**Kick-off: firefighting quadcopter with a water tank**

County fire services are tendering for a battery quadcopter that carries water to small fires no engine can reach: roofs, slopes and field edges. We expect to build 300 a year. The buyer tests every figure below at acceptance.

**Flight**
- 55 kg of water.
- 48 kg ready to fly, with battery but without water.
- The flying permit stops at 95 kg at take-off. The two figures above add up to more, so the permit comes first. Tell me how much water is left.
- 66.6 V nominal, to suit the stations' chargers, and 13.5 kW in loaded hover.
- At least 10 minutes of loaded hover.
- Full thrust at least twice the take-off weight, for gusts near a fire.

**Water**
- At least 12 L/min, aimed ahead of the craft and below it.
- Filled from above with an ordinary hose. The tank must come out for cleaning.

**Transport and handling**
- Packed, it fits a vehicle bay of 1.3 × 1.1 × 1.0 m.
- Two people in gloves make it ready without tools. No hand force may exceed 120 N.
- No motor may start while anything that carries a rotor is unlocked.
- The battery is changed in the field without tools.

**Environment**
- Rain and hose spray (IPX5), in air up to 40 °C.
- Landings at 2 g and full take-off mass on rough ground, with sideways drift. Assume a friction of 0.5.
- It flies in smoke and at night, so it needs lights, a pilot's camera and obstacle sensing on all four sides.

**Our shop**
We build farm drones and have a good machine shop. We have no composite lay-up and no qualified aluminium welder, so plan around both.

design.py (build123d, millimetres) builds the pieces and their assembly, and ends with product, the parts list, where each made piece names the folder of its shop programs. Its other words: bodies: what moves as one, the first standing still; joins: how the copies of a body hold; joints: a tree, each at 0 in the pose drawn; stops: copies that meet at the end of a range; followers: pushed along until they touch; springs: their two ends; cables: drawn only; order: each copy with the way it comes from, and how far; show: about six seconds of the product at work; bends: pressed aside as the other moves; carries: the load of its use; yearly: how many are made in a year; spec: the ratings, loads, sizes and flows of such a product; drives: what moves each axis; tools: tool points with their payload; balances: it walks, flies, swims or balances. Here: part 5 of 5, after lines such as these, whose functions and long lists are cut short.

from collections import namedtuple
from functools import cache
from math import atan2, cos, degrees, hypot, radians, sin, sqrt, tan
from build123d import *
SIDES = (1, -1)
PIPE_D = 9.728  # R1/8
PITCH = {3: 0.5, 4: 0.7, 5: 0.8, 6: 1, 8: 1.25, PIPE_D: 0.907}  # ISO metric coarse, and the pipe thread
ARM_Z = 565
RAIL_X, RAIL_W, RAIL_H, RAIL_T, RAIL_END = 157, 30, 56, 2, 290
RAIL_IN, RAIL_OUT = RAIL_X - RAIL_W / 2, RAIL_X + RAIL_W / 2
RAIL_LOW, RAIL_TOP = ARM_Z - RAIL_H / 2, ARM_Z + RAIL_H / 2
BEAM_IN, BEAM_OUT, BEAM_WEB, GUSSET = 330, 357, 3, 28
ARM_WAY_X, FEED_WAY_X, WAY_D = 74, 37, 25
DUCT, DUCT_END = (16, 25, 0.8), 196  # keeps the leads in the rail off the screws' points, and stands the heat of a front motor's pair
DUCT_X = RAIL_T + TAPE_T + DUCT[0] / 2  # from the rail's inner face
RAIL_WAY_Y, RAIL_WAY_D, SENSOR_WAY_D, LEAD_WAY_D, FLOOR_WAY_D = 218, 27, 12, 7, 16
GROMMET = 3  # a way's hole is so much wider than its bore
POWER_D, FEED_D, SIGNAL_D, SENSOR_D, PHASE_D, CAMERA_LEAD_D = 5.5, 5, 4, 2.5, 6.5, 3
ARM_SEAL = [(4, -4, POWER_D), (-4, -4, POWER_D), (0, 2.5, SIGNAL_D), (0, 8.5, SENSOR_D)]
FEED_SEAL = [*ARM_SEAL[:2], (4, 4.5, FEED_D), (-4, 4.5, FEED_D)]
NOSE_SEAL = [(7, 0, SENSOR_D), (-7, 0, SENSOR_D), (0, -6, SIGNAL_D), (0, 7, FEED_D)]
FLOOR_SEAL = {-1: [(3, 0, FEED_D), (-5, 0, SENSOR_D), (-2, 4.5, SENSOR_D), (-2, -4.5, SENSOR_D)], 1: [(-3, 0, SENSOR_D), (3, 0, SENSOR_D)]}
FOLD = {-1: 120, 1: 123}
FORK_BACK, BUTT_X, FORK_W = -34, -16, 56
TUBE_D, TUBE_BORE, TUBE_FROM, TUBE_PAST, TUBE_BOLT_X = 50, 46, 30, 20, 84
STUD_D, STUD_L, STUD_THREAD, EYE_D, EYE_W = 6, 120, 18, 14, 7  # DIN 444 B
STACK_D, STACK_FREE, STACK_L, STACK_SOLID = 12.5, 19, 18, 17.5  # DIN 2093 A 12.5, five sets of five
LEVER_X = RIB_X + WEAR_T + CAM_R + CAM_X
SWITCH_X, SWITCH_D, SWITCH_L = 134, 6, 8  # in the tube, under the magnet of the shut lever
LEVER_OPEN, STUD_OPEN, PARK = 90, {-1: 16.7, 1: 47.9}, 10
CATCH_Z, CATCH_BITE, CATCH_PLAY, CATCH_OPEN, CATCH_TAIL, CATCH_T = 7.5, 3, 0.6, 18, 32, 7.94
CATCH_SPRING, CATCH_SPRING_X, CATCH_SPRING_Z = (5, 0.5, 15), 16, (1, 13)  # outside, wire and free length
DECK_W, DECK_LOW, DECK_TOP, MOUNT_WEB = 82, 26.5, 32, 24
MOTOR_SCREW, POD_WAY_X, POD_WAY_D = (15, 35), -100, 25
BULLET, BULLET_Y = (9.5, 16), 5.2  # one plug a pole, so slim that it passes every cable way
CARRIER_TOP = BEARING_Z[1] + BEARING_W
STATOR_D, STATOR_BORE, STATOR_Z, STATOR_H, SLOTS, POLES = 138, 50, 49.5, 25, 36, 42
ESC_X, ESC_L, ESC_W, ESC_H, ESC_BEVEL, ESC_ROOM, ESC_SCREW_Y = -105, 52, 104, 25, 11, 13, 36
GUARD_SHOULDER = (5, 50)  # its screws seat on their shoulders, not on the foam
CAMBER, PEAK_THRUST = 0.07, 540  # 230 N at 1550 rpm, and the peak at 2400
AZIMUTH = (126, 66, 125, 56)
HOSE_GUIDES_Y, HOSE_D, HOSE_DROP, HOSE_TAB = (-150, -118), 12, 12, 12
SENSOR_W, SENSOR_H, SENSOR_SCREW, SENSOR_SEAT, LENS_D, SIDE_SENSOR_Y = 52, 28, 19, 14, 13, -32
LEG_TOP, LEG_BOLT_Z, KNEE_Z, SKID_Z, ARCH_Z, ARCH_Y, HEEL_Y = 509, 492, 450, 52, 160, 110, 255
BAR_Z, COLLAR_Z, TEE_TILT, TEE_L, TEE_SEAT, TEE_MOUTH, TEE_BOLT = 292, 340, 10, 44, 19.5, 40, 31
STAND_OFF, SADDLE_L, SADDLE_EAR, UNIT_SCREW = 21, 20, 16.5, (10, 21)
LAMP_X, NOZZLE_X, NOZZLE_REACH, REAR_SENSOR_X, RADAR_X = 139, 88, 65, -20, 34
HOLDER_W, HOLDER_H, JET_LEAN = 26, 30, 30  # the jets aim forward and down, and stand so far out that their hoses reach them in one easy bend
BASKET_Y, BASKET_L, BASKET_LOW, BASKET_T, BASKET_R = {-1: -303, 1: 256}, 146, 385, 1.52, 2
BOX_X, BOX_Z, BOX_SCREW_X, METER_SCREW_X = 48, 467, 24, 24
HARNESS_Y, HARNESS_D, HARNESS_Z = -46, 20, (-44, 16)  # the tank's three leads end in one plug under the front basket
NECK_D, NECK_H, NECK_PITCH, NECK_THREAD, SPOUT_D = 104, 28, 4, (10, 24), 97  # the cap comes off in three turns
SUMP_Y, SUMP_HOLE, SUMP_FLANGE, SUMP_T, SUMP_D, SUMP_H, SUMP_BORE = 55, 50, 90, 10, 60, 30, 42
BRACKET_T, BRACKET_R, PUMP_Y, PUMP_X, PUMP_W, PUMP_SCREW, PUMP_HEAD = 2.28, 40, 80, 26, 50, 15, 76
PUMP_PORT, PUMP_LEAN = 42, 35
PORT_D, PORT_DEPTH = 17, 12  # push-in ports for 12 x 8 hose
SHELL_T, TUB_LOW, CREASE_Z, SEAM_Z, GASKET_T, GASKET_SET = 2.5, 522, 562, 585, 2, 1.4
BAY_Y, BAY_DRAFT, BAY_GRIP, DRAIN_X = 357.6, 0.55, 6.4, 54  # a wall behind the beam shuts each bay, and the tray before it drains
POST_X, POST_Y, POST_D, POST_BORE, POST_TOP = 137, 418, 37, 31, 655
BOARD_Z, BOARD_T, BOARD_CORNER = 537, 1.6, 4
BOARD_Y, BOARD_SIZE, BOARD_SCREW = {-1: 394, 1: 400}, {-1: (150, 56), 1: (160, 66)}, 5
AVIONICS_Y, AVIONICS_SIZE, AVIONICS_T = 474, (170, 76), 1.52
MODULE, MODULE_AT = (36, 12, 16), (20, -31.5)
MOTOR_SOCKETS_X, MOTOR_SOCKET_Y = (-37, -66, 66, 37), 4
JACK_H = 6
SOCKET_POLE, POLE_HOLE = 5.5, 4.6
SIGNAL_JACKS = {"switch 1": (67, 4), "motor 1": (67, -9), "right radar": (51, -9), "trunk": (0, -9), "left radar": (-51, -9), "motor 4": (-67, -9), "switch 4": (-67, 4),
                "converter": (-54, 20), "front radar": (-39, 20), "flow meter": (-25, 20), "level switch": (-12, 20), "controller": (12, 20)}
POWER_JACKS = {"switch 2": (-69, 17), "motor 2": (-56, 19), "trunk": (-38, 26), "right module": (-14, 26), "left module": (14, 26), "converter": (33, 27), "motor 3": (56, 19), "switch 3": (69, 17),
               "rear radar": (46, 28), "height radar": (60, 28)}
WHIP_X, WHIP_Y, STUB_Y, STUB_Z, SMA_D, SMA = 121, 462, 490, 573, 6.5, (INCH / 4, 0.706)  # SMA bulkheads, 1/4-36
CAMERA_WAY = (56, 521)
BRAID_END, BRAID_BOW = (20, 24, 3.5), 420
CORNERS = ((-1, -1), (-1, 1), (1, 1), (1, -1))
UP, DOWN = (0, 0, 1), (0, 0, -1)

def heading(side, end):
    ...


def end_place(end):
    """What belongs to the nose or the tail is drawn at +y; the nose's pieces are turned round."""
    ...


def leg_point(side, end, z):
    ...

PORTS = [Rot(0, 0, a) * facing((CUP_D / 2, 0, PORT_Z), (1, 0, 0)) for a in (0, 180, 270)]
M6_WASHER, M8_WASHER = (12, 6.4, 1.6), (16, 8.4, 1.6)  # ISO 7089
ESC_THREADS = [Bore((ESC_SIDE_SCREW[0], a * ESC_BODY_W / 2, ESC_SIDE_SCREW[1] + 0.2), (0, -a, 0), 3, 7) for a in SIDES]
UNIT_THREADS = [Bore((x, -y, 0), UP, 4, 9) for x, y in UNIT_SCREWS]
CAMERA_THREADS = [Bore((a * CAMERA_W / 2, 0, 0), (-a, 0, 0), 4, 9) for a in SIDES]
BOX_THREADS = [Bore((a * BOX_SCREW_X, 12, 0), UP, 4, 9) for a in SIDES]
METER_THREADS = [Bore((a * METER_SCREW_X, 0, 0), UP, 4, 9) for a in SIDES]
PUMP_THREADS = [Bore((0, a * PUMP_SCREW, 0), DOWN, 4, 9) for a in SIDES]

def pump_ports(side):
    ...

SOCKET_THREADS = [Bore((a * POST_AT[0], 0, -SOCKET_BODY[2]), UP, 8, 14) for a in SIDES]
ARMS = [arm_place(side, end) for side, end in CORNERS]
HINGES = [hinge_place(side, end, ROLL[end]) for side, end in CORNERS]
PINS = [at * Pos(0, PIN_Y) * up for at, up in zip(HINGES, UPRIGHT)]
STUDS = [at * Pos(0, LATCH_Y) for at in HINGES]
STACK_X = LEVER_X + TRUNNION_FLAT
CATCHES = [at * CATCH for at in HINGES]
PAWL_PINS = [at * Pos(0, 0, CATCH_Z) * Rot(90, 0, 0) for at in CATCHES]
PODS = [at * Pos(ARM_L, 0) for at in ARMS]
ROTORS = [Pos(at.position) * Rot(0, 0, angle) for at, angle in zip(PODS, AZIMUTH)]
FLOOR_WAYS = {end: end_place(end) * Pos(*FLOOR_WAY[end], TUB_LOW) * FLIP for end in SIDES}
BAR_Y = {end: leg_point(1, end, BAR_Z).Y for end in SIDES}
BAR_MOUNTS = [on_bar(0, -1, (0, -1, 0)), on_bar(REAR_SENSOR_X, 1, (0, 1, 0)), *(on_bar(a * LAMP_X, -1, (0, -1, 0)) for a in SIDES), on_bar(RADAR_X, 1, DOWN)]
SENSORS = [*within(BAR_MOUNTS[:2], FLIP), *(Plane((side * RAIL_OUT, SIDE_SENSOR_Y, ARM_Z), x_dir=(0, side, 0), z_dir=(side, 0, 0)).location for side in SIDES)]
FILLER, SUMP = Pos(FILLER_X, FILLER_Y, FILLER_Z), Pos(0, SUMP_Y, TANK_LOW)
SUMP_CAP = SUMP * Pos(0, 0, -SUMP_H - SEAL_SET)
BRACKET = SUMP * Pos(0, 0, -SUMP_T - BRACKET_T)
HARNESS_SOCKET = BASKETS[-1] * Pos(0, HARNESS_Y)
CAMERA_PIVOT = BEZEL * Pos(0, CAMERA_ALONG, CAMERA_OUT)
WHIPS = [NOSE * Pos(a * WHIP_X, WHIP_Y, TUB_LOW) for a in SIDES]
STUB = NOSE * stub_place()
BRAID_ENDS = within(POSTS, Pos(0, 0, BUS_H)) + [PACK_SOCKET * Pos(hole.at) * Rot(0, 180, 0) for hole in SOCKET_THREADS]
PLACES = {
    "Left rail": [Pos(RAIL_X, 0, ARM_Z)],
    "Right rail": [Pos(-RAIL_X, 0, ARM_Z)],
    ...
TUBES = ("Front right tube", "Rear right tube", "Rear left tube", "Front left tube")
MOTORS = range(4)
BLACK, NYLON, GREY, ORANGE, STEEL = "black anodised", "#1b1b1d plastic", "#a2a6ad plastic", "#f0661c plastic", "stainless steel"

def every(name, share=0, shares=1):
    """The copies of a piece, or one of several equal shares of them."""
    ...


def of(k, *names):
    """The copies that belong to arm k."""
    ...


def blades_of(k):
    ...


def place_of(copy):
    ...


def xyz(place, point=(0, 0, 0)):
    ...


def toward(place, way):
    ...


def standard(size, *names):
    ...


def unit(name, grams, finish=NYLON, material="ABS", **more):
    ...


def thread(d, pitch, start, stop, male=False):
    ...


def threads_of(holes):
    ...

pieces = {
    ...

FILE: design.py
    **standard("ISO7089 M8", "Fork washer"),  # 300 HV
    **standard("DIN6799 4", "Latch circlip"),
    **standard("DIN6799 8", "Hinge circlip"),
    **standard("ISO2338 3x6", "Plate dowel"),
    **standard("ISO2338 3x16", "Catch pin"),
    **standard("ISO2338 5x12", "Mount dowel"),
    **standard("ISO4035 M12x1", "Nozzle nut"),
    "Socket nut": {"bought": "ISO4035 M10x1", "finish": "brass"},
    **standard("ISO4762 M4x10", "Tub screw"),
    **standard("ISO4762 M4x12", "Camera screw"),
    **standard("ISO4762 M4x16", "Clamp screw"),
    **standard("ISO4762 M4x22", "Controller screw"),
    **standard("ISO4762 M4x35", "Tee bolt"),
    **standard("ISO4762 M4x65", "Tube bolt"),
    **standard("ISO4762 M5x12", "Motor screw"),
    **standard("ISO4762 M5x16", "Mount screw"),
    **standard("ISO4762 M5x20", "Hub screw"),
    **standard("ISO4762 M5x40", "Rail bolt", "Leg bolt"),
    **standard("ISO4762 M5x50", "Guide bolt"),
    **standard("ISO4762 M6x12", "Tank bolt"),
    **standard("ISO4762 M6x16", "Retainer screw"),
    **standard("ISO4762 M6x20", "Leg mount screw"),
    **standard("ISO4762 M6x30", "Blade screw"),
    **standard("ISO4762 M8x16", "Braid screw"),
    **standard("ISO4762 M8x25", "Fork screw"),
    **standard("ISO7380 M3x8", "Cover side screw"),
    **standard("ISO7380 M3x10", "Bezel screw"),
    **standard("ISO7380 M4x10", "Unit screw", "Pump screw", "Basket screw"),
    **standard("ISO7380 M4x16", "Deck screw"),
    **standard("TAPPING 2.9x19", "Beam screw"),
    **standard("TAPPING 2.9x22", "Sensor screw"),
    **standard("TAPPING 2.9x9.5", "Board screw", "Hood screw"),
    **standard("TAPPING 3.5x13", "Cover screw"),
    **standard("TAPPING 3.5x16", "Bar cap screw"),
    **standard("TAPPING 3.5x25", "Holder screw"),
    **standard("TAPPING 3.5x9.5", "Band screw", "Guide screw", "Hose guide screw", "Bracket screw"),
    **standard("TAPPING 4.2x9.5", "Socket screw"),
    **standard("TAPPING 4.2x13", "Clip screw"),
    "Bearing outer ring": {"bought": "BEARING 6003"},
    "Bearing inner ring": {"bought": "BEARING 6003"},
    "Arm magnet": {"bought": "MAGNET 6x3"},
    "Basket rivet": {"bought": "RIVET 3x3.1", "finish": "aluminium"},
    "Catch rivet": {"bought": "RIVET 3x4.7", "finish": STEEL},
    "Tank insert": {"bought": "INSERT M6x10"},
    **{name: unit("carbon fibre tube 50 x 46, cut and drilled to order", 350, "#202124 plastic", "carbon fibre") for name in TUBES},
    "Latch stud": unit("eye bolt DIN 444 B, M6 x 120, A4-70", 31, STEEL, "stainless steel 316", threads=[thread(STUD_D, 1, (STUD_L, 0, 0), (STUD_L - STUD_THREAD, 0, 0), True)]),
    "Latch spring": unit("stack of 25 disc springs DIN 2093 A 12.5, stainless, 19 free, 3 kN at 18", 13, STEEL, "stainless spring steel 301"),
    "Lever bush": unit("PTFE-lined wrapped bronze bush 12 x 14 x 6", 2, "bronze", "bronze"),
    "Guard screw": unit("shoulder screw 5 x 50, M4", 9, "blackened steel", "steel", threads=[thread(4, 0.7, (0, 0, -GUARD_SHOULDER[1] - 6), (0, 0, -GUARD_SHOULDER[1]), True)]),
    "Stator key": unit("parallel key DIN 6885 A 5 x 5 x 14", 2.5, STEEL, "steel"),
    "Arm switch": unit("Hall switch 6 x 8, 5 V", 2),
    "Stator": unit("frameless outrunner motor 138 x 25, 45 rpm/V, 75 V, 85 A rated, 180 A peak", 1300, "copper", "electrical steel"),
    "Magnet ring": unit("frameless outrunner motor 138 x 25, 45 rpm/V, 75 V, 85 A rated, 180 A peak", 480, "#1b1b1d paint", "steel"),
    "Speed controller": unit("potted speed controller 18S 80 V, 90 A rated, 200 A peak in the phases, with sockets for its supply", 170, threads=threads_of(ESC_THREADS)),
    "Controller plug": unit("single-pole latching 6 mm plug, coded by pole, 70 A, 160 A peak", 5, ORANGE, "PA6"),
    "Bearing spring": unit("wave spring for a 35 mm bearing, 4 free, 100 N at 2", 2, STEEL, "stainless spring steel 301"),
    "Camera washer": unit("wave spring 9 x 4.3, 1.2 free, 40 N at 0.5", 0.2, STEEL, "stainless spring steel 301"),
    "Blade spring": unit("wave spring 24 x 13, 1.8 free, 150 N at 0.8", 1, STEEL, "stainless spring steel 301"),
    # Blades come in pairs that are matched to 0.3 g, and each rotor is balanced with putty inside its bell before they go on
    **{f"{hand} blade": unit(f"folding propeller blade 56 x 20 inch, {hand}, carbon-filled nylon with a bushed eye, for 3000 rpm", 330, "#2a2a2c plastic", "PA66-CF30") for hand in ("CCW", "CW")},
    "Position lamp": unit("position lamp LED 12 V 1 W", 6, "#d8d8dc plastic", "PC"),
    "Obstacle radar": unit("obstacle radar module 12 V 2 W, CAN", 20),
    "Height radar": unit("height radar 12 V 3 W, CAN", 110, threads=threads_of(UNIT_THREADS)),
    "Floodlight": unit("LED floodlight 12 V 20 W", 220, "#141416 paint", "aluminium", threads=threads_of(UNIT_THREADS)),
    "Nozzle": unit("jet nozzle 3 mm with 0.5 bar anti-drip valve and push-in port for 12 mm hose", 22, STEEL, "stainless steel 304", threads=[thread(12, 1, (0, 0, -HOLDER_H - 7), (0, 0, -HOLDER_H / 2), True)]),
    **{f"{name} grommet": unit(f"snap-in grommet, {bore} mm bore", grams, "black rubber", "rubber EPDM")
       for name, bore, grams in (("Rail", RAIL_WAY_D, 1.2), ("Sensor", SENSOR_WAY_D, 0.6))},
    **{f"{name} grommet": unit(f"split sealing grommet for a {way + GROMMET} mm hole and {leads}", grams, "black rubber", "rubber EPDM")
       for name, way, leads, grams in (("Beam", WAY_D, "leads of 5.5, 5.5, 4 and 2.5", 6), ("Feed", WAY_D, "leads of 5.5, 5.5, 5 and 5", 6), ("Nose", WAY_D, "leads of 5, 4, 2.5 and 2.5", 6),
                                       ("Trunk", WAY_D, "a lead of 5", 6), ("Floor", FLOOR_WAY_D, "a lead of 5 and three of 2.5", 2), ("Radar", FLOOR_WAY_D, "two leads of 2.5", 2),
                                       ("Camera", LEAD_WAY_D, "a lead of 3", 0.5))},
    **{f"{side} duct": unit(f"cable duct 25 x 16, polycarbonate V-0 for 120 C, cut and drilled to order, {side.lower()}", 29, "#d8d8dc plastic", "PC") for side in ("Left", "Right")},
    "Foam tape": unit("double-sided acrylic foam tape 19 x 0.8, cut to length", 4, GREY, "foam"),
    "Fork bush": unit("snap-in cable bush, 17 mm bore", 2, "black rubber", "rubber EPDM"),
    "Root bush": unit("cable sleeve 30 x 24 with rounded lips", 3, "black rubber", "rubber EPDM"),
    "Mount bush": unit("cable sleeve 25 x 22", 1.3, "black rubber", "rubber EPDM"),
    "Strainer": unit("thimble strainer 42 x 46, 50 mesh", 14, STEEL, "stainless steel 304"),
    "Vent valve": unit("snap-in duckbill vent valve, 5 mm bore", 0.4, "black rubber", "rubber EPDM"),
    "Hose fitting": unit("push-in fitting for 12 mm hose, with sealant-coated R1/8 thread", 6, material="PP", threads=[thread(PIPE_D, PITCH[PIPE_D], (0, 0, 0), (0, 0, -8), True)]),
    "Level switch": unit("optical level switch 5 V, with sealant-coated R1/8 thread", 8, threads=[thread(PIPE_D, PITCH[PIPE_D], (0, 0, 0), (0, 0, -8), True)]),
    **{f"{side} pump": unit(f"diaphragm pump 12 V 70 W, 8 L/min 6 bar, {side.lower()}-hand head", 360, material="PP", threads=threads_of(PUMP_THREADS)) for side in ("Left", "Right")},
    "Harness socket": unit("sealed seven-pole bulkhead connector M20, 12 V 15 A", 14, material="PA6", threads=[thread(HARNESS_D, 1, (0, 0, 0), (0, 0, 12), True)]),
    "Harness socket nut": unit("bulkhead nut M20 x 1", 2, material="PA6", threads=[thread(HARNESS_D, 1, (0, 0, 0), (0, 0, 5))]),
    "Harness plug": unit("keyed and latching seven-pole cable connector, sealed, 12 V 15 A", 20, material="PA6"),
    "Breather": unit("snap-in ePTFE membrane vent with seal for a 12 mm hole, 1.5 L/min at 70 mbar, IP67", 1.5, material="PA6"),
    "Flow meter": unit("two-channel flow meter 5 V", 90, "#1c3f7a plastic", "PP", threads=threads_of(METER_THREADS)),
    "Converter": unit("potted converter 80 V to 12 V 30 A, with soft-starting pump drivers limited to 9 A and lamp drivers", 300, "#161618 paint", "aluminium", threads=threads_of(BOX_THREADS)),
    "Motor socket": unit("keyed two-pole board socket, 70 A, 160 A peak", 9, ORANGE, "PA6"),
    "Motor plug": unit("keyed two-pole angled plug, 70 A, 160 A peak", 12, ORANGE, "PA6"),
    "Flight controller": unit("flight controller with gyroscopes, compass and barometer, two CAN buses and two diode-coupled 12 V inputs, 5 W", 90),
    "Power module": unit("potted power module 80 V to 12 V 3 A", 16),
    "Radio link": unit("control and video radio 12 V 4 W", 45),
    "Satellite receiver": unit("two-antenna RTK receiver 12 V 2 W", 40),
    "Helix antenna": unit("helix satellite antenna 27 x 48", 18),
    "Antenna nut": unit("SMA bulkhead nut 1/4-36", 0.5, "brass", "brass", threads=[thread(*SMA, (0, 0, 0), (0, 0, 2.4))]),
    "Whip antenna": unit("whip antenna 2.4 GHz with bulkhead", 22, threads=[thread(*SMA, (0, 0, 0), (0, 0, 9), True)]),
    "Stub antenna": unit("elbow antenna 5.8 GHz with bulkhead", 14, threads=[thread(*SMA, (0, 0, 0), (0, 0, -9), True)]),
    "Camera": unit("pilot's camera 12 V 3 W", 70, threads=threads_of(CAMERA_THREADS)),
    # 14.4 kg of semi-solid cells at 300 Wh/kg and 3.6 kg of case and electronics: 240 Wh/kg and 480 Wh/L in all
    "Pack": unit("cased lithium pack 18S 66.6 V 65 Ah, 260 A, 650 A for 10 s, with fuse, protection board, thermistor, anti-spark switch, two handles and two 10 mm pins", 18000, "#c9cacb plastic"),
    "Pack socket": unit("floating two-pole blind-mate socket for 10 mm pins, with M8 terminals, 300 A, 700 A peak", 110, ORANGE, "PA6", threads=threads_of(SOCKET_THREADS)),
    "Braid end": unit("pressed end with an 8.5 mm hole on an insulated flat copper braid 20 x 4, 50 mm2, 300 A", 14, "tin", "copper"),
    "Socket washer": unit("wide washer ISO 7093, 5.3 x 15", 1.4, STEEL, "stainless steel 304"),
    "Basket lock washer": unit("wedge-locking washer pair DIN 25201 for M4, 4.4 x 7.6 x 1.8", 0.4, STEEL, "stainless steel 316"),
    "Tub sleeve": unit("flanged compression limiter sleeve for M4, 4.2 x 5.2 x 3", 0.4, STEEL, "stainless steel 304"),
    "Pack strap": unit("hook-and-loop strap 25 x 1000", 22, material="fabric", flexible=True),
}

bodies = {"frame": ["Left rail-1"], "camera": ["Camera-1"], "filler cap": ["Filler cap-1", "Filler seal-1", "Vent valve-1"]}
# All screws in tapped metal are set with thread lock; only those on pivots and shafts are listed
THREAD_LOCKED = {"Retainer screw": "Rotor shaft", "Blade screw": "Hub"}
TRUNNION_TRAVEL = [round(STACK_L - length, 1) for length in (STACK_FREE, STACK_SOLID)]
joints, joins, stops, drives, followers, springs, bends = [], [], [], [], [], [], []
catches, latches, studs, parked, folds, spin = {}, {}, {}, {}, {}, {}
for k, (side, end) in enumerate(CORNERS):
    n, tube, hand = k + 1, f"{TUBES[k]}-1", -1 if k % 2 else 1
    arm, rotor, stud, trunnion, lever, catch, fold = (f"{name} {n}" for name in ("arm", "rotor", "stud", "trunnion", "lever", "catch", "fold"))
    bodies[arm] = [tube, *of(k, "Arm root", "Latch plate", "Root bush", "Arm switch", "Tube bolt", "Tube nut", "Motor mount", "Mount dowel", "Mount screw", "Stator carrier", "Motor screw", "Stator",
                            "Bearing outer ring", "Bearing spring", "Speed controller", "Controller plug", "Controller cover", "Controller screw", "Cover side screw", "Position lamp", "Motor guard", "Guard screw", "Mount bush",
                            "Stator key", "Plate dowel", "Catch base", "Catch rivet", "Catch spring", "Catch pin")]
    bodies[rotor] = of(k, "Rotor shaft", "Bearing inner ring", "Bearing spacer", "Shaft retainer", "Retainer screw", "Bell cap", "Magnet ring", "Hub", "Hub screw",
                       "Blade sleeve", "Blade spring", "Blade washer", "Hub plate", "Blade screw")
    bodies[stud] = of(k, "Latch stud", "Latch spacer", "Latch spring", "Latch washer", "Latch nut")
    bodies[trunnion] = of(k, "Short latch pin")
    bodies[lever] = of(k, "Latch lever", "Lever bush", "Arm magnet")
    bodies[catch] = of(k, "Catch")
    joins += [[tube, f"Arm root-{n}", "glue"], [tube, f"Motor mount-{n}", "clamp"], [f"Arm magnet-{n}", f"Latch lever-{n}", "glue"], [f"Arm switch-{n}", tube, "glue"],
              [f"Latch plate-{n}", f"Arm root-{n}", "glue"], [f"Root bush-{n}", f"Arm root-{n}", "press"], [f"Mount dowel-{n}", f"Motor mount-{n}", "glue"],
              *([copy, f"Latch lever-{n}", "press"] for copy in of(k, "Lever bush")), *([copy, f"Arm root-{n}", "glue"] for copy in of(k, "Plate dowel")),
              [f"Latch spacer-{n}", f"Latch stud-{n}", "glue"], [f"Catch base-{n}", tube, "glue"], [f"Catch pin-{n}", f"Catch base-{n}", "press"],
              *([copy, f"Speed controller-{n}", "press"] for copy in of(k, "Controller plug")),
              [f"Stator-{n}", f"Stator carrier-{n}", "glue"], [f"Magnet ring-{n}", f"Bell cap-{n}", "press"], [f"Position lamp-{n}", f"Controller cover-{n}", "glue"],
              [of(k, "Bearing outer ring")[0], f"Stator carrier-{n}", "press"], *([copy, f"Rotor shaft-{n}", "press"] for copy in of(k, "Bearing inner ring")),
              *([copy, f"{piece}-{n}", "glue"] for screw, piece in THREAD_LOCKED.items() for copy in of(k, screw)), [f"Fork bush-{n}", f"Fork-{n}", "snap"], [f"Mount bush-{n}", f"Motor mount-{n}", "press"],
              [f"Motor socket-{n}", "Power board-1", "solder"], [f"Obstacle radar-{n}", f"Sensor housing-{n}", "glue"],
              [f"Motor plug-{n}", f"Motor socket-{n}", "press"]]  # plugs hold by their contacts and latches
    # For folding, the blades lie along the arm and lean a little away from the body.
    park = {rotor: hand * ((heading(side, end) + 90 - side * end * PARK - AZIMUTH[k] + 180) % 360 - 180), f"blade {n}a": 90, f"blade {n}b": -90}
    pin, latch = toward(HINGES[k], UP), [f"Latch lever-{n}", f"Latch plate-{n}"]
    joints += [{"name": fold, "type": "hinge", "on": "frame", "moves": arm, "at": xyz(PINS[k]), "axis": pin, "range": [0, FOLD[end]], "holds_by": latch,
                "after": {catch: CATCH_OPEN, lever: LEVER_OPEN, stud: STUD_OPEN[end], **park}},
               {"name": stud, "type": "hinge", "on": "frame", "moves": stud, "at": xyz(STUDS[k]), "axis": toward(HINGES[k], DOWN), "range": [0, STUD_OPEN[end]], "holds_by": "hand",
                "after": {catch: CATCH_OPEN, lever: LEVER_OPEN}},
               {"name": trunnion, "type": "slide", "on": stud, "moves": trunnion, "at": xyz(STUDS[k], (LEVER_X, 0, 0)), "axis": toward(HINGES[k], (1, 0, 0)), "range": TRUNNION_TRAVEL},
               {"name": lever, "type": "hinge", "on": trunnion, "moves": lever, "at": xyz(STUDS[k], (LEVER_X, 0, 0)), "axis": toward(HINGES[k], DOWN), "range": [0, LEVER_OPEN], "holds_by": latch,
                "after": {catch: CATCH_OPEN}},
               {"name": catch, "type": "hinge", "on": arm, "moves": catch, "at": xyz(PAWL_PINS[k]), "axis": pin, "range": [0, CATCH_OPEN]},
               {"name": rotor, "type": "hinge", "on": arm, "moves": rotor, "at": xyz(ROTORS[k], (0, 0, STATOR_Z)), "axis": [0, 0, hand]}]
    for j, (blade, letter) in enumerate(zip(blades_of(k), "ab")):
        bodies[f"blade {n}{letter}"] = [blade]
        joints.append({"name": f"blade {n}{letter}", "type": "hinge", "on": rotor, "moves": f"blade {n}{letter}", "at": xyz(place_of(blade)), "axis": [0, 0, 1], "range": [-90, 90],
                       "holds_by": [of(k, "Blade washer")[2 * j + 1], blade]})
    # The stud swings freely while the lever is open, and the lever holds it when shut
    clip = f"{'Front' if end < 0 else 'Rear'} clip-{1 + (side < 0)}"
    stops += [{"joint": fold, "at": 0, "between": [f"Arm root-{n}", f"Fork-{n}"]}, {"joint": fold, "at": FOLD[end], "between": [tube, clip]}, {"joint": lever, "at": 0, "between": [latch[0], tube]},
              {"joint": stud, "at": STUD_OPEN[end], "between": [f"Latch spacer-{n}", "Nose deck-1" if end < 0 else "Tail tub-1"]},
              *({"joint": catch, "at": angle, "between": of(k, "Catch", "Catch base")} for angle in (0, CATCH_OPEN))]
    bends.append([f"Clip pad-{1 + (side < 0) + 2 * (end > 0)}", tube])
    followers.append({"joint": trunnion, "between": latch, "toward": -1})
    springs.append({"copy": f"Latch spring-{n}", "from": [trunnion, xyz(STUDS[k], (STACK_X, 0, 0))], "to": [stud, xyz(STUDS[k], (STACK_X + STACK_L, 0, 0))]})
    seat, top = (xyz(CATCHES[k], (CATCH_SPRING_X, 0, z)) for z in CATCH_SPRING_Z)
    springs.append({"copy": f"Catch spring-{n}", "from": [arm, seat], "to": [catch, top]})
    drives.append({"joint": rotor, "by": [f"Stator-{n}", f"Magnet ring-{n}"], "rated": 17, "peak": 35, "speed": 2400 * 6})
    catches[catch], latches[lever], studs[stud], folds[fold], spin[rotor] = CATCH_OPEN, LEVER_OPEN, STUD_OPEN[end], FOLD[end], 720
    parked |= park
joints += [{"name": "camera tilt", "type": "hinge", "on": "frame", "moves": "camera", "at": xyz(CAMERA_PIVOT), "axis": [1, 0, 0], "range": [-20, 40], "holds_by": ["Camera bezel-1", "Camera-1"]},
           {"name": "filler cap", "type": "screw", "on": "frame", "moves": "filler cap", "at": xyz(FILLER), "axis": [0, 0, 1], "pitch": NECK_PITCH, "range": [0, 1260], "comes_out": True}]
GROMMET_WALLS = {"Beam": ["Tail tub"] * 2, "Feed": ["Tail tub"] * 2, "Nose": ["Nose tub"] * 2, "Trunk": ["Nose tub"], "Rail": ["Right rail"] * 2 + ["Left rail"] * 2,
                 "Sensor": ["Left rail", "Right rail"], "Floor": ["Nose tub"], "Radar": ["Tail tub"], "Camera": ["Nose tub"]}
bodies["camera"] += every("Camera screw") + every("Camera washer")
joins += [["Filler neck-1", "Tank-1", "weld"], ["Sump neck-1", "Tank-1", "weld"], ["Strainer-1", "Sump neck-1", "press"],  # necks and bosses are spin-welded
          ["Filler seal-1", "Filler cap-1", "press"], ["Vent valve-1", "Filler cap-1", "snap"],
          *([boss, "Tank-1", "weld"] for boss in every("Tank boss")), *([insert, boss, "press"] for insert, boss in zip(every("Tank insert"), every("Tank boss"))),
          ["Tank seat-1", "Left rail-1", "glue"], ["Tank seat-2", "Right rail-1", "glue"], ["Harness plug-1", "Harness socket-1", "press"],
          ["Breather-1", "Nose tub-1", "snap"], ["Breather-2", "Tail tub-1", "snap"], ["Socket gasket-1", "Tail cover-1", "glue"],
          ["Pack-1", "Rear basket-1", "rests"], *([copy, "Pack-1", "tie"] for copy in every("Pack strap")),
          *([copy, "Rear basket-1", "glue"] for copy in every("Pack stop")), *([pad, clip, "glue"] for pad, clip in zip(every("Clip pad"), every("Front clip") + every("Rear clip"))),
          *([copy, "Power board-1", "solder"] for copy in every("Bus post")), *([tape, f"{side} {piece}-1", "glue"] for tape, side in zip(every("Foam tape"), ("Left", "Right")) for piece in ("duct", "rail")),
          *([f"{side} rail-1", f"{end} frame-1", "glue"] for side in ("Left", "Right") for end in ("Front", "Rear")),
          *([f"{end} gasket-1", f"{end} tub-1", "glue"] for end in ("Nose", "Tail")),
          *([copy, "Avionics plate-1", "glue"] for name in ("Flight controller", "Radio link", "Satellite receiver", "Power module") for copy in every(name)),  # on foam tape
          *([copy, "Nose deck-1", "glue"] for copy in every("Helix antenna") + ["Hood gasket-1"]),
          *([f"{name} grommet-{n + 1}", f"{wall}-1", "snap"] for name, walls in GROMMET_WALLS.items() for n, wall in enumerate(walls)),
          *([f"Nozzle holder-{n}", "Crossbar-1", "clamp"] for n in (1, 2)),
          *([f"Bar cap-{n + 1}", f"Crossbar-{bar}", "clamp"] for n, bar in enumerate((1, 2, 1, 1, 2))),
          *([f"Foot pad-{n + 1}", f"Foot half-{2 * n + 1}", "glue"] for n in range(8))]


def put(copies_, way=UP, travel=40):
    """A step for each copy; `way` is in the copy's own coordinates. Copies that come from one side go in together."""
    steps = []
    for copy in every(copies_) if isinstance(copies_, str) else copies_:
        step = {"put": [copy], "from": toward(place_of(copy), way), "travel": travel}
        if steps and steps[-1]["from"] == step["from"] and steps[-1]["put"][0].rpartition("-")[0] == copy.rpartition("-")[0]:
            steps[-1]["put"].append(copy)
        else:
            steps.append(step)
    return steps


def put_round(copies_, lift, aside):
    """For a fastener in a corner: off its seat, then out along `aside`."""
    return [{"put": [copy], "path": [[round(v * lift, 3) for v in toward(place_of(copy), UP)], list(aside(place_of(copy).position))]} for copy in copies_]


def off_the_end(at):
    return 0, 200 if at.Y > 0 else -200, 0


def downward(at):
    return 0, 0, -140


def group(name, first, steps, way, travel):
    return [{"group": name, "steps": [{"put": [first]}, *steps]}, {"put": [f"@{name}"], "from": list(way), "travel": travel}]


def motor_steps(k):
    """The upper bearing is pressed onto the bare shaft; the shaft is then pressed into the lower one, on an anvil in the carrier's bore."""
    outer, inner = of(k, "Bearing outer ring"), of(k, "Bearing inner ring")
    bell = [{"put": [outer[1], inner[1]], "from": list(DOWN), "travel": 40}, *put(of(k, "Bell cap")), *put(of(k, "Magnet ring"), DOWN, 60), *put(of(k, "Hub")), *put(of(k, "Hub screw"))]
    return [*put(of(k, "Stator key")), *put(of(k, "Stator")), {"put": [outer[0], inner[0]], "from": list(DOWN), "travel": 30}, *put(of(k, "Bearing spacer")), *put(of(k, "Bearing spring")),
            *group(f"bell {k + 1}", f"Rotor shaft-{k + 1}", bell, UP, 60), *put(of(k, "Shaft retainer"), DOWN), *put(of(k, "Retainer screw"))]


def over_the_end(k):
    """The latch's nut goes sideways into the lever's pocket, and then onto the stud."""
    return {"put": of(k, "Latch nut"), "path": [toward(HINGES[k], (STUD_L + 0.2 - STACK_X - STACK_L - M6_WASHER[2], 0, 0)), toward(HINGES[k], (0, 40, 0))]}


def arm_steps(k):
    n, out = k + 1, (1, 0, 0)
    lever = [*put(of(k, "Arm magnet"), DOWN), *put(of(k, "Lever bush"), DOWN), *put(of(k, "Short latch pin")),
             *({"put": [copy], "from": toward(HINGES[k], (0, 1, 0)), "travel": 40} for copy in of(k, "Latch spring", "Latch washer"))]
    latch = [*put(of(k, "Latch spacer"), travel=120), *group(f"lever {n}", f"Latch lever-{n}", lever, toward(HINGES[k], out), 55), over_the_end(k)]
    steps = [*put(of(k, "Root bush"), DOWN), *put(of(k, "Plate dowel"), DOWN), *put(of(k, "Latch plate")), *put([f"{TUBES[k]}-1"], out, 100), *put(of(k, "Arm switch"), DOWN),
             *put(of(k, "Tube bolt"), travel=80), *put(of(k, "Tube nut")), *put(of(k, "Catch base")), *put(of(k, "Catch rivet"), travel=10),
             *put(of(k, "Motor mount"), out, 170), *put(of(k, "Mount dowel")), *put(of(k, "Mount screw")), *put(of(k, "Mount bush"), DOWN), *group(f"motor {n}", f"Stator carrier-{n}", motor_steps(k), UP, 40), *put(of(k, "Motor screw")),
             *group(f"controller {n}", f"Speed controller-{n}", put(of(k, "Controller plug")), UP, 40), *put(of(k, "Controller cover")), *put(of(k, "Controller screw")), *put(of(k, "Cover side screw"), travel=15), *put(of(k, "Position lamp")),
             *put(of(k, "Motor guard"), DOWN, 100), *put(of(k, "Guard screw"), travel=80)]
    washers = {"put": of(k, "Hinge washer"), "from": toward(HINGES[k], (0, 1, 0)), "travel": 22}
    return [*group(f"arm {n}", f"Arm root-{n}", steps, toward(ARMS[k], out), 60), washers, *put(of(k, "Hinge pin"), travel=80), *put(of(k, "Hinge circlip"), (-1, 0, 0), 15),
            *group(f"latch {n}", f"Latch stud-{n}", latch, toward(HINGES[k], Vector(1, -0.6, 0).normalized()), 70), *put(of(k, "Long latch pin"), travel=35), *put(of(k, "Latch circlip"), (-1, 0, 0), 15),
            *put(of(k, "Catch spring")), {"put": of(k, "Catch"), "path": [toward(CATCHES[k], (0, 0, 2.3)), toward(CATCHES[k], (10, 0, 0)), toward(CATCHES[k], (0, 0, 30))]}, *put(of(k, "Catch pin"), travel=20)]


def rail_steps(side, k):
    """The tape's second liner is drawn out once the duct lies in the rail."""
    duct = group(f"{side.lower()} duct", f"{side} duct-1", put(every("Foam tape", k, 2), (-SIDES[k], 0, 0), 10), (0, 1, 0), 490)
    return group(f"{side.lower()} rail", f"{side} rail-1", duct, (0, -1, 0), 60)


def sensor_steps(n):
    housing = f"Sensor housing-{n}"
    return [*group(f"sensor {n}", housing, put([f"Obstacle radar-{n}"], DOWN), toward(place_of(housing), UP), 40), *put(every("Sensor screw", n - 1, 4))]


def bar_steps(end):
    share, down = (end + 1) // 2, (leg_point(0, end, 0) - leg_point(0, end, KNEE_Z)).normalized()
    steps = [{"put": [f"Nozzle holder-{n}"], "from": [a, 0, 0], "travel": 110} for n, a in zip((1, 2), SIDES) if end < 0]
    steps += [*put(every("Tee", share, 2), DOWN), *put(every("Tee bolt", share, 2)), *put(every("Tee nut", share, 2))]
    return [{"group": f"crossbar {share + 1}", "steps": [{"put": [f"Crossbar-{share + 1}"]}, *steps]},
            {"put": [f"@crossbar {share + 1}"], "path": [[round(v, 2) for v in down * 125], [0, end * 120, 0]]}]


nose_steps = [*put("Whip antenna", DOWN), *put("Stub antenna"), *put("Antenna nut", travel=12), *put("Camera bezel"), *put("Bezel screw"), *put("Bezel nut", travel=12), *put("Signal board", travel=70),
              *put("Avionics plate", travel=70), *put(every("Board screw")[:4] + every("Board screw")[8:12]), *put("Flight controller"), *put("Power module"), *put("Radio link"), *put("Satellite receiver")]
tail_steps = [*group("power board", "Power board-1", [*put("Motor socket"), *put("Bus post"), *put("Socket nut"), *put(every("Braid end", 0, 2)), *put(every("Braid screw", 0, 2))], UP, 70),
              *put(every("Board screw")[4:8] + every("Board screw")[12:])]
tank_steps = [*put("Tank boss"), *put("Tank insert"), *put("Filler neck"), *put("Sump neck", DOWN), *put("Strainer", DOWN, 60),
              *group("pumps", "Pump bracket-1", [*put("Left pump", DOWN), *put("Right pump", DOWN), *put("Pump screw")], DOWN, 60), *put("Bracket screw"),
              *put("Sump seal", DOWN), *put("Sump cap", DOWN), *put("Sump nut", DOWN, 60), *put("Hose fitting", travel=25), *put("Level switch")]
order = [
    {"put": ["Rear frame-1"]}, *rail_steps("Left", 0), *rail_steps("Right", 1),
    *put("Front frame", (0, 1, 0), 60), *put("Rail grommet", travel=10), *put("Sensor grommet", travel=10),
    *put("Fork", (1, 0, 0)), *put("Fork washer"), *put("Fork screw"), *put("Fork bush"),
    *group("nose", "Nose tub-1", nose_steps, (0, -1, 0), 80), *group("tail", "Tail tub-1", tail_steps, (0, 1, 0), 80), *put("Tub sleeve"), *put("Tub screw"),
    *(step for name in ("Beam", "Feed", "Nose", "Trunk") for step in put(f"{name} grommet")), *(step for name in ("Floor", "Radar", "Camera") for step in put(f"{name} grommet", travel=10)),
    *put("Breather", travel=10),
    *group("front basket", "Front basket-1", [*put(every("Basket rivet", 1, 2), travel=10), *put("Harness socket", DOWN), *put("Harness socket nut"), *put("Flow meter", travel=210), *put("Converter"), *put("Basket lock washer", travel=12), *put("Basket screw", travel=12)], DOWN, 220),
    *group("rear basket", "Rear basket-1", [*put(every("Basket rivet", 0, 2), travel=10), *put("Pack stop", travel=210)], DOWN, 220),
    *put("Rail bolt", travel=50), *put("Guide bolt", travel=60), *put("Rail nut", travel=25), *put("Left pack guide", (-1, 0, 0)), *put("Right pack guide", (1, 0, 0)), *put("Guide nut", travel=15),
    *(step for k in MOTORS for step in arm_steps(k)),
    *put("Front leg mount", DOWN, 90), *put("Rear leg mount", DOWN, 90), *put("Leg mount screw", travel=90), *put("Left skid", DOWN, 60), *put("Right skid", DOWN, 60), *put("Leg bolt", travel=50),
    *bar_steps(-1), *bar_steps(1), *put("Leg cap"), *put("Foot half"), *put("Clamp screw", travel=25), *put(every("Clamp nut")[:8], travel=12), *put_round(every("Clamp nut")[8:], 40, off_the_end), *put("Foot pad"),
    *put("Holder screw"), *put_round(every("Nozzle"), 60, off_the_end), *put("Nozzle nut", travel=15),
    *put(every("Bar mount")[:2], DOWN),
    *(step for k, copy in enumerate([*every("Floodlight"), "Height radar-1"])
      for step in group(f"bar unit {k + 1}", f"Bar mount-{k + 3}", [*put([copy]), *put(every("Unit screw", k, 3))], toward(BAR_MOUNTS[k + 2], DOWN), 40)),
    *put("Bar cap", travel=20), *put_round(every("Bar cap screw")[:8], 30, downward), *put_round(every("Bar cap screw")[8:], 30, off_the_end), *(step for n in (1, 2, 3, 4) for step in sensor_steps(n)),
    *put("Tank seat", (0, 1, 0), 70), *put("Tank guide"), *put("Guide screw"), *put("Hose guide", (0, -1, 0)), *put("Hose guide screw"),
    *put("Front clip", (1, 0, 0)), *put("Rear clip", (1, 0, 0)), *put("Clip screw"), *put("Clip pad", travel=16),
    *put("Camera", travel=60), *put("Camera washer", travel=10), *put("Camera screw", travel=20), *put("Motor plug"), *put("Nose gasket"), *put("Tail gasket", travel=80),
    *group("deck", "Nose deck-1", put("Helix antenna", DOWN, 80), UP, 60), *put("Deck tab"), *put("Deck screw"),

    *put("Tail cover", travel=80), *put("Cover screw"), *put("Socket gasket"),
    *group("pack socket", "Pack socket-1", [*put(every("Braid end", 1, 2)), *put(every("Braid screw", 1, 2))], UP, 40), *put("Socket washer"), *put("Socket screw"),
    *put("Hood gasket"), *put("Nose hood", travel=80), *put("Hood screw"), *put("Beam screw"),
    *group("tank", "Tank-1", tank_steps, UP, 520), *put("Tank bolt", travel=50), *put("Rail band", (1, 0, 0)), *put("Band screw"), *put("Harness plug", DOWN, 20),
    *group("filler cap", "Filler cap-1", [*put("Filler seal", DOWN), *put("Vent valve", travel=15)], UP, 40),
    *put("Blade sleeve"), *put("Blade spring"), *put(every("Blade washer")[::2]), *put("CCW blade"), *put("CW blade"), *put(every("Blade washer")[1::2]), *put("Hub plate"), *put("Blade screw"),
    *put("Pack", travel=300), {"put": every("Pack strap"), "in_place": "tied"},
]

WORLD = Pos()
FORE, AFT, ROUND_THE_PACK = (0, -1, 0), (0, 1, 0), (-1, 1, 0)
WAVE, WAVE_L = 13, 60
POLES_FINISH = ("#b3201c rubber", "black rubber")


def via(point, way, place=WORLD, body="frame"):
    return [body, xyz(place, point), toward(place, Vector(way).normalized())]


def run(side, *stations):
    """Stations drawn for the left side, (x, y, z, way), on either side."""
    return [via((side * x, y, z), (side * way[0], way[1], way[2])) for x, y, z, way in stations]


def back(stations):
    return [[body, at, [-v for v in way]] for body, at, way in reversed(stations)]


def cable(d, stations, finish="black rubber"):
    return {"d": d, "finish": finish, "through": stations}


def jack(end, name):
    x, y = (SIGNAL_JACKS if end < 0 else POWER_JACKS)[name]
    return via((x, BOARD_Y[end] + y, BOARD_Z + BOARD_T + JACK_H), DOWN, end_place(end))


def down_the_arm(k, start, across, up):
    """From the speed controller through tube, hinge and end frame. The waves in the tube give the 50 mm that folding draws out."""
    arm, inward, wave = f"arm {k + 1}", (-1, 0, 0), -WAVE * CORNERS[k][0] * CORNERS[k][1]
    waves = [(TUBE_BOLT_X, wave), *((TUBE_BOLT_X + WAVE_L * (n + 1.5), wave * (-1) ** n) for n in range(8))]
    return [via(start, DOWN, PODS[k], arm), via((POD_WAY_X - 24 - 12 * (up > 0), across, up), inward, PODS[k], arm), *(via((x, across + y, up), inward, ARMS[k], arm) for x, y in reversed(waves)),
            *through_the_hinge(k, across, up)]


def through_the_hinge(k, across, up):
    return [via((TUBE_FROM, across, up), (-1, 0, 0), ARMS[k], f"arm {k + 1}"), *(via((FORK_BACK - x, across, up), (-1, 0, 0), ARMS[k]) for x in (0, 24))]


def from_the_switch(k):
    """A loop in the tube is its slack."""
    up = -CORNERS[k][0] * CORNERS[k][1]
    loop = [((SWITCH_X, 0.3 + SWITCH_L - TUBE_D / 2, 0), (0, 1, 0)), ((SWITCH_X + 9, -8, 0), (1, 0, 0)), ((SWITCH_X + 36, -8, 0), (1, 0, 0)), ((SWITCH_X + 45, -8, 9 * up), (0, 0, up)),
            ((SWITCH_X + 36, -8, 18 * up), (-1, 0, 0)), ((TUBE_BOLT_X, -8, 9 * up), (-1, 0, 0))]
    return [*(via(point, way, HINGES[k], f"arm {k + 1}") for point, way in loop), *through_the_hinge(k, 0, 6.2)]


def into_rail(side, end, across, z):
    """Through the hole in the rail's inner wall and into the duct, toward the middle of the craft."""
    return run(side, (RAIL_IN + 1, end * (RAIL_WAY_Y + 1.15 * across), z, (1, -end, 0)), (RAIL_IN + DUCT_X + across, end * (DUCT_END - 2), z, (0, -end, 0)))


def through_the_beam(side, end, x, z):
    return run(side, *((x, end * (BEAM_OUT + y), ARM_Z + z, (0, end, 0)) for y in (-BEAM_WEB - 1.2, BAY_GRIP - BEAM_WEB + 1.2)))


def along_the_rail(side, hand, hole):
    """Through the duct, behind the pack's guide, round the pack's corner and into the tail; `hand` is 1 for the outer lead of a pair."""
    across, z = 3.3 * hand, ARM_Z + hole[1] - 3.5
    return [*into_rail(side, -1, across, z), *back(into_rail(side, 1, across, z)),
            *run(side, *((132 + across, y, z - 9, AFT) for y in (250, 288)), (108 + across, 321 + across, z - 8.6, (-1, 0.9, 0)), (62, 335 + 3 * hand, z - 6, (-1, 0, 0.25))),
            *through_the_beam(side, 1, FEED_WAY_X + 4 * hand, hole[1])]


def over_to(end, name, side, x, y, z):
    """Over the board and down into a jack."""
    return [*run(side, (x, end * y, z, (0, end, 0))), jack(end, name)]


def through_the_floor(end, lead, name):
    x, y, _ = FLOOR_SEAL[end][lead]
    inside = via((x, y, -26 - 2 * lead), DOWN, FLOOR_WAYS[end]) if end < 0 else via((x, y - 8, -28), (0, -0.6, -1), FLOOR_WAYS[end])
    return [via((x, y, 6), DOWN, FLOOR_WAYS[end]), via((x, y, -SHELL_T - 2), DOWN, FLOOR_WAYS[end]), inside, jack(end, name)]


def out_of_sensor(n):
    return [via((0, -6, SENSOR_H - SHELL_T - 14), DOWN, SENSORS[n]), via((0, -16, 2.4), (0, -1, 0), SENSORS[n]), via((0, -SENSOR_W / 2 - 2, 2.4), (0, -1, 0), SENSORS[n])]


def hose(stations):
    """Both ends go on into their push-in ports."""
    (_, start, out), (_, stop, into) = stations[0], stations[-1]
    return cable(HOSE_D, [via(Vector(start) - Vector(out) * PORT_DEPTH, out), *stations, via(Vector(stop) + Vector(into) * PORT_DEPTH, into)], "clear")


def at_the_plug(x, y, side):
    """Where a lead of the tank enters its plug (side 0) or leaves the socket (side 1), heading up."""
    return via((-x, -y, HARNESS_Z[side]), UP, HARNESS_SOCKET)


def arch(d, start, stop):
    return cable(d, [via(start, UP), via(stop, DOWN)])


#   The pack's switch, lifting the pack out, or the radio's stop command cuts the drives.
# 66.6 V, 0.3 A, twice: power board, a 2 A fuse each, one cable in each rail, two power modules. Either one's 12 V alone runs the flight controller, and from it receiver, radio and the radio's camera.
# 66.6 V, 3.5 A (7.4 A at the most): power board, 10 A fuse, cable in the left rail, converter. Nothing that keeps the craft in the air hangs on the converter.
#   These three fuses are sand-filled ceramic cartridges, 6.3 x 32, that break 20 kA at 400 V DC; the pack can drive about 4 kA into a short at the board.
# 12 V, 17 of 30 A: converter to both pumps (6 A each, limited to 9, through the tank's plug) and floodlights (1.7 A each) by its own drivers, and 1.4 A to the signal board.
# 12 V from the signal board, by a fuse each: the five radars; the position lamps, by the motors' signal cables; the 5 V regulator for the four latch switches, the flow meter and the level switch.
# The speed controllers have a CAN bus of their own; radars and converter share the second. The trunk in the right rail takes both, and the rear switches' signals, to the power board's jacks.
# Plugs differ by their use: three poles for switches, four for radars, five for the motors' signals and their screen, six for the flow meter.
# Across each hinge the arm's leads run in one braided sleeve, which is stiff enough to feed them back into the tube
cables = []
for k, (side, end) in enumerate(CORNERS):
    n, arm = k + 1, f"arm {k + 1}"
    for pole, finish in zip(SIDES, POLES_FINISH):
        plug = via((MOTOR_SOCKETS_X[k] + pole * SOCKET_POLE, BOARD_Y[1] + MOTOR_SOCKET_Y - 13, BOARD_Z + BOARD_T + 26), AFT)
        stations, hand = down_the_arm(k, (POD_WAY_X, pole * BULLET_Y, DECK_TOP - BULLET[1]), 3.2 * pole, -3.6), pole * side
        if end < 0:
            stations += [*run(side, (116 + 3.2 * hand, -274, ARM_Z - 6, AFT)), *along_the_rail(side, hand, FEED_SEAL[0])]
        else:
            stations += [*run(side, (106 + 2.4 * hand, 318 + 2.4 * hand, ARM_Z - 1, ROUND_THE_PACK)), *through_the_beam(side, 1, ARM_WAY_X + 4 * hand, ARM_SEAL[0][1])]
        cables.append(cable(POWER_D, [*stations, plug], finish))
    signal, switch = down_the_arm(k, (POD_WAY_X - 6, 0, DECK_TOP), 0, 1.8), from_the_switch(k)
    if end < 0:
        signal += [*run(side, (102, -310, ARM_Z + 1, (-1, -0.15, -0.1))), *through_the_beam(side, -1, ARM_WAY_X, NOSE_SEAL[2][1]), jack(-1, f"motor {n}")]
        switch += [*run(side, (104, -312, ARM_Z + 6, (-1, -0.2, 0))), *through_the_beam(side, -1, ARM_WAY_X + NOSE_SEAL[0][0], 0), *over_to(-1, f"switch {n}", side, 76, 380, ARM_Z)]
    else:
        signal += [*run(side, (106, 318, ARM_Z + 4.5, ROUND_THE_PACK)), *through_the_beam(side, 1, ARM_WAY_X, ARM_SEAL[2][1]), *over_to(1, f"motor {n}", side, 64, 400, ARM_Z + 15)]
        switch += [*run(side, (106, 318, ARM_Z + 9.5, ROUND_THE_PACK)), *through_the_beam(side, 1, ARM_WAY_X, ARM_SEAL[3][1]), *over_to(1, f"switch {n}", side, 73, 400, ARM_Z + 17)]
    cables += [cable(SIGNAL_D, signal), cable(SENSOR_D, switch),
               cable(2, [via((ESC_X - ESC_L / 2 + 3, 0, DECK_TOP + 3.5), (-1, 0, 0), PODS[k], arm), via((ESC_X - ESC_L / 2, 0, DECK_TOP + 3.5), (-1, 0, 0), PODS[k], arm)]),
               *(cable(PHASE_D, [via((ESC_X + ESC_L / 2 - 3, y, DECK_TOP + 3.5), (1, 0, 0), PODS[k], arm), via((-68, y, DECK_TOP + 3.5), (1, 0, 0), PODS[k], arm),
                                 via((-48, y, STATOR_Z), (0.4, 0, 1), PODS[k], arm)]) for y in (-7, 0, 7))]
MODULE_Y, MODULE_TOP, UPPER = -AVIONICS_Y - MODULE_AT[1], BOARD_Z + AVIONICS_T + MODULE[2], FEED_SEAL[2]
for side, name in zip(SIDES, ("left", "right")):
    cables += [cable(SENSOR_D, [*run(side, (RAIL_OUT + SENSOR_H - SHELL_T - 14, SIDE_SENSOR_Y, ARM_Z, (-1, 0, 0)), (RAIL_X + 6, SIDE_SENSOR_Y, ARM_Z + 3, (-1, 0, 0.3)), (RAIL_X - 5, SIDE_SENSOR_Y - 14, ARM_Z + 8, FORE)),
                                *back(into_rail(side, -1, 0, ARM_Z + 8)), *run(side, (98, -268, ARM_Z + 12, (-0.6, -1, 0))), *through_the_beam(side, -1, ARM_WAY_X + NOSE_SEAL[1][0], 0),
                                *over_to(-1, f"{name} radar", side, 58, 376, ARM_Z)]),
               cable(FEED_D, [*run(side, (MODULE_AT[0] + 10, MODULE_Y, MODULE_TOP, UP), (44, -420, ARM_Z + 15, (0.6, 1, 0))), *back(through_the_beam(side, -1, ARM_WAY_X, NOSE_SEAL[3][1])),
                              *run(side, (106, -268, ARM_Z + 6, (0.6, 1, -0.1))), *along_the_rail(side, -1, UPPER), *over_to(1, f"{name} module", side, 30, 408, ARM_Z + 11)]),
               arch(3, (side * 6, MODULE_Y, MODULE_TOP), (side * 27, -456, 552.5))]
for post, socket, finish in zip(BRAID_ENDS, BRAID_ENDS[2:], POLES_FINISH):
    mouth, middle = (0, BRAID_END[1] - BRAID_END[0] / 2, BRAID_END[2] / 2), (post.position + socket.position) / 2
    cables.append(cable(4, [via(mouth, AFT, post), via((middle.X, BRAID_BOW, middle.Z), UP), via(mouth, FORE, socket)], finish))
BOX_BACK, METER_Z = BASKET_Y[-1] - BASKET_L / 2, BASKET_LOW + BASKET_T + 24
cables += [
    cable(FEED_D, [*back([*run(-1, (122, -256, ARM_Z + 14, (-0.5, -1, 0.3)), (70, -298, ARM_Z + 22, (-1, -0.3, 0))), *through_the_beam(1, -1, 0, 0), jack(-1, "trunk")]),
                   *along_the_rail(-1, 1, UPPER), *over_to(1, "trunk", -1, 40, 404, ARM_Z + 15)]),
    cable(FEED_D, [via((BOX_X + 12, BOX_BACK, BOX_Z + 32), AFT), *run(1, (112, -304, 536, (0.6, 0.8, 0.6)), (132, -258, ARM_Z - 1, (0, 1, 0.25))),
                   *along_the_rail(1, 1, UPPER), *over_to(1, "converter", 1, 38, 405, ARM_Z + 15)]),
    cable(FEED_D, [via((BOX_X + 31, -424, 480), (1, 0, 0)), *through_the_floor(-1, 0, "converter")]),
    cable(SENSOR_D, [*out_of_sensor(0), *run(1, (26, -425, 246, (1, 0.5, 0)), (56, -394, 296, (0.2, 0, 1)), (94, -400, 420, (0.2, -0.1, 1))), *through_the_floor(-1, 1, "front radar")]),
    cable(SENSOR_D, [via((20, BASKET_Y[-1] - 22, METER_Z + 10), FORE), *run(1, (84, -352, 470, (0.5, -0.4, 1)), (98, -380, 500, (0.2, -1, 0))), *through_the_floor(-1, 2, "flow meter")]),
    cable(SENSOR_D, [via((0, 0, 12), UP, SUMP_CAP * PORTS[2]), *run(1, (0, -170, 246, (0, -1, 0.6))), at_the_plug(0, 4.5, 0)]),
    cable(SENSOR_D, [at_the_plug(0, 4.5, 1), *run(1, (40, -296, 476, (0.7, -0.7, 0.4)), (101, -380, 505, (0.2, -1, 0))), *through_the_floor(-1, 3, "level switch")]),
    cable(SENSOR_D, [*out_of_sensor(1), *run(1, (-42, 400, 248, (-1, -0.8, 0)), (-50, 368, 300, (0.4, 0, 1)), (60, 380, 450, (0.7, 0.1, 1))), *through_the_floor(1, 0, "rear radar")]),
    cable(SENSOR_D, [via((RADAR_X + 20, BAR_Y[1], BAR_Z - STAND_OFF - 7), (1, 0, 0)), *run(1, (84, 412, 310, UP)), *through_the_floor(1, 1, "height radar")]),
    cable(CAMERA_LEAD_D, [via((-18.4, 18.4, -8), (-1, 1, 0), PLACES["Camera"][0], "camera"), *run(1, (44, -536, 494, (1, 1, 0)), (CAMERA_WAY[0], -CAMERA_WAY[1], TUB_LOW - 4, UP), (CAMERA_WAY[0], -CAMERA_WAY[1], BOARD_Z + 6, UP),
                                                                                              (0, -506, 578, (-1, 0, 0)), (-50, -498, 554.5, DOWN))]),
    cable(5, [via((-27, -468, 552.5), UP), via((-19, -442, 578), (0.3, 1, 0)), jack(-1, "controller")]),
    cable(2, [via((0, 0, -9), DOWN, STUB), via((92, -483, 576), (-1, 0, 0)), via((-70, -478, 554.5), DOWN)]),
    arch(3, (-52, -488, 554.5), (-27, -488, 552.5)),
    arch(3, (52, -488, 554.5), (27, -488, 552.5)),
]
for side, y in zip(SIDES, (11, -11)):
    lamp_x, pump_x, channel = BOX_X + side * 18, side * (PUMP_X + PUMP_HEAD), BASKET_Y[-1] + y
    inlet, outlet = (Vector(pump_x, SUMP_Y + PUMP_Y, BRACKET.position.Z - PUMP_W / 2) + Vector(way) * PUMP_PORT for way in pump_ports(side))
    cables += [
        cable(SIGNAL_D, [via((lamp_x, -400, BOX_Z - 38), DOWN), *run(side, (90, -420, 360, (1, -0.2, -0.5))), via((0, 26, 7), (0, -1, 0), PLACES["Floodlight"][side < 0])]),
        cable(5, [via((54 + 4 * side, BOX_BACK, 444), AFT), via((26 + 4 * side, -304, 452), (-0.5, 1, 0)), *back([at_the_plug(3.5 * side, -2, 1)])]),
        cable(5, [*back([at_the_plug(3.5 * side, -2, 0)]), *run(side, (50, -170, 244, (0.3, 1, -0.5)), (62, 0, 212, AFT), (62, 50, 208, (0, 1, -0.1))),
                  via((side * 62, SUMP_Y + PUMP_Y - 22, inlet.Z), AFT)]),
        cable(2, [via((0, 0, 9), UP, WHIPS[side > 0]), via((side * 92, -466, 572), (-side, 0, 0) if side < 0 else (-1, 0, 0.2)), via((-66 - 4 * side, -468, 554.5), DOWN)]),
        cable(2, [via((side * POST_X, -POST_Y, POST_TOP - 50), DOWN), via((side * 100, -440, 586), (-side, -0.3, 0)), via((62 + 4 * side, -454, 554.5), DOWN)]),
        hose([via((0, 0, 20), UP, SUMP_CAP * PORTS[side < 0]), via(inlet, AFT)]),
        hose([via(outlet, pump_ports(side)[1]), *run(side, (156, 112, 340, (0, -0.3, 1)), (RAIL_X, -10, 505, (0, -1, 0.45)), (RAIL_X, HOSE_GUIDES_Y[1] + 8, RAIL_LOW - HOSE_DROP, FORE),
                                                              (RAIL_X, HOSE_GUIDES_Y[0] - 8, RAIL_LOW - HOSE_DROP, FORE), (126, -228, 512, (-0.2, -1, -0.3)), (112, channel + 4, 462, (-0.3, -0.3, -1))),
                       via((side * 50, channel, METER_Z), (-side, 0, 0))]),
        hose([via((-side * 50, channel, METER_Z), (-side, 0, 0)), *run(-side, (108, BOX_BACK, METER_Z + 4, FORE)),
                       via((0, 0, 1 + PORT_DEPTH), DOWN, PLACES["Nozzle"][side > 0])]),
    ]

product = {
    "name": "Firefighting quadcopter",
    "yearly": 300,
    "pieces": pieces,
    "bodies": bodies,
    "joins": joins,
    "joints": joints,
    "stops": stops,
    "followers": followers,
    "springs": springs,
    "bends": bends,
    "drives": drives,
    "tools": [{"on": "Tank-1", "at": [0, -25, 490], "payload_kg": 55}],
    "balances": True,
    "carries": [{"on": ["Tank-1"], "newtons": 540}],
    "cables": cables,
    "order": order,
    "show": [{"move": spin, "seconds": 1.5, "steady": True}, {"move": catches, "seconds": 0.2},
             {"move": {**latches, **{name: spin.get(name, 0) + angle for name, angle in parked.items()}, "camera tilt": 35}, "seconds": 1},
             {"move": {**studs, **dict.fromkeys(catches, 0)}, "seconds": 0.3}, {"move": folds, "seconds": 1.4}, {"move": dict.fromkeys(folds, 0), "seconds": 1.1},
             {"move": {**dict.fromkeys(studs, 0), **catches}, "seconds": 0.3}, {"move": {**dict.fromkeys([*latches, *parked, "camera tilt"], 0), **spin}, "seconds": 0.7},
             {"move": dict.fromkeys(catches, 0), "seconds": 0.2}],
    "spec": {"grams": 48000, "volts": 66.6, "watts": 13500,
             "loads": [{"on": "Stator carrier-1", "newtons": PEAK_THRUST, "way": list(UP), "at": xyz(PODS[0], (0, 0, CARRIER_TOP))}],
             # From the sump to one pump's fitting; pumps, meter and nozzles lie on the hoses beyond
             "flows": [{"of": "water", "bar": 0.05, "in": xyz(SUMP), "out": xyz(SUMP_CAP * PORTS[0], (0, 0, -9)), "bore": 6}]},
}
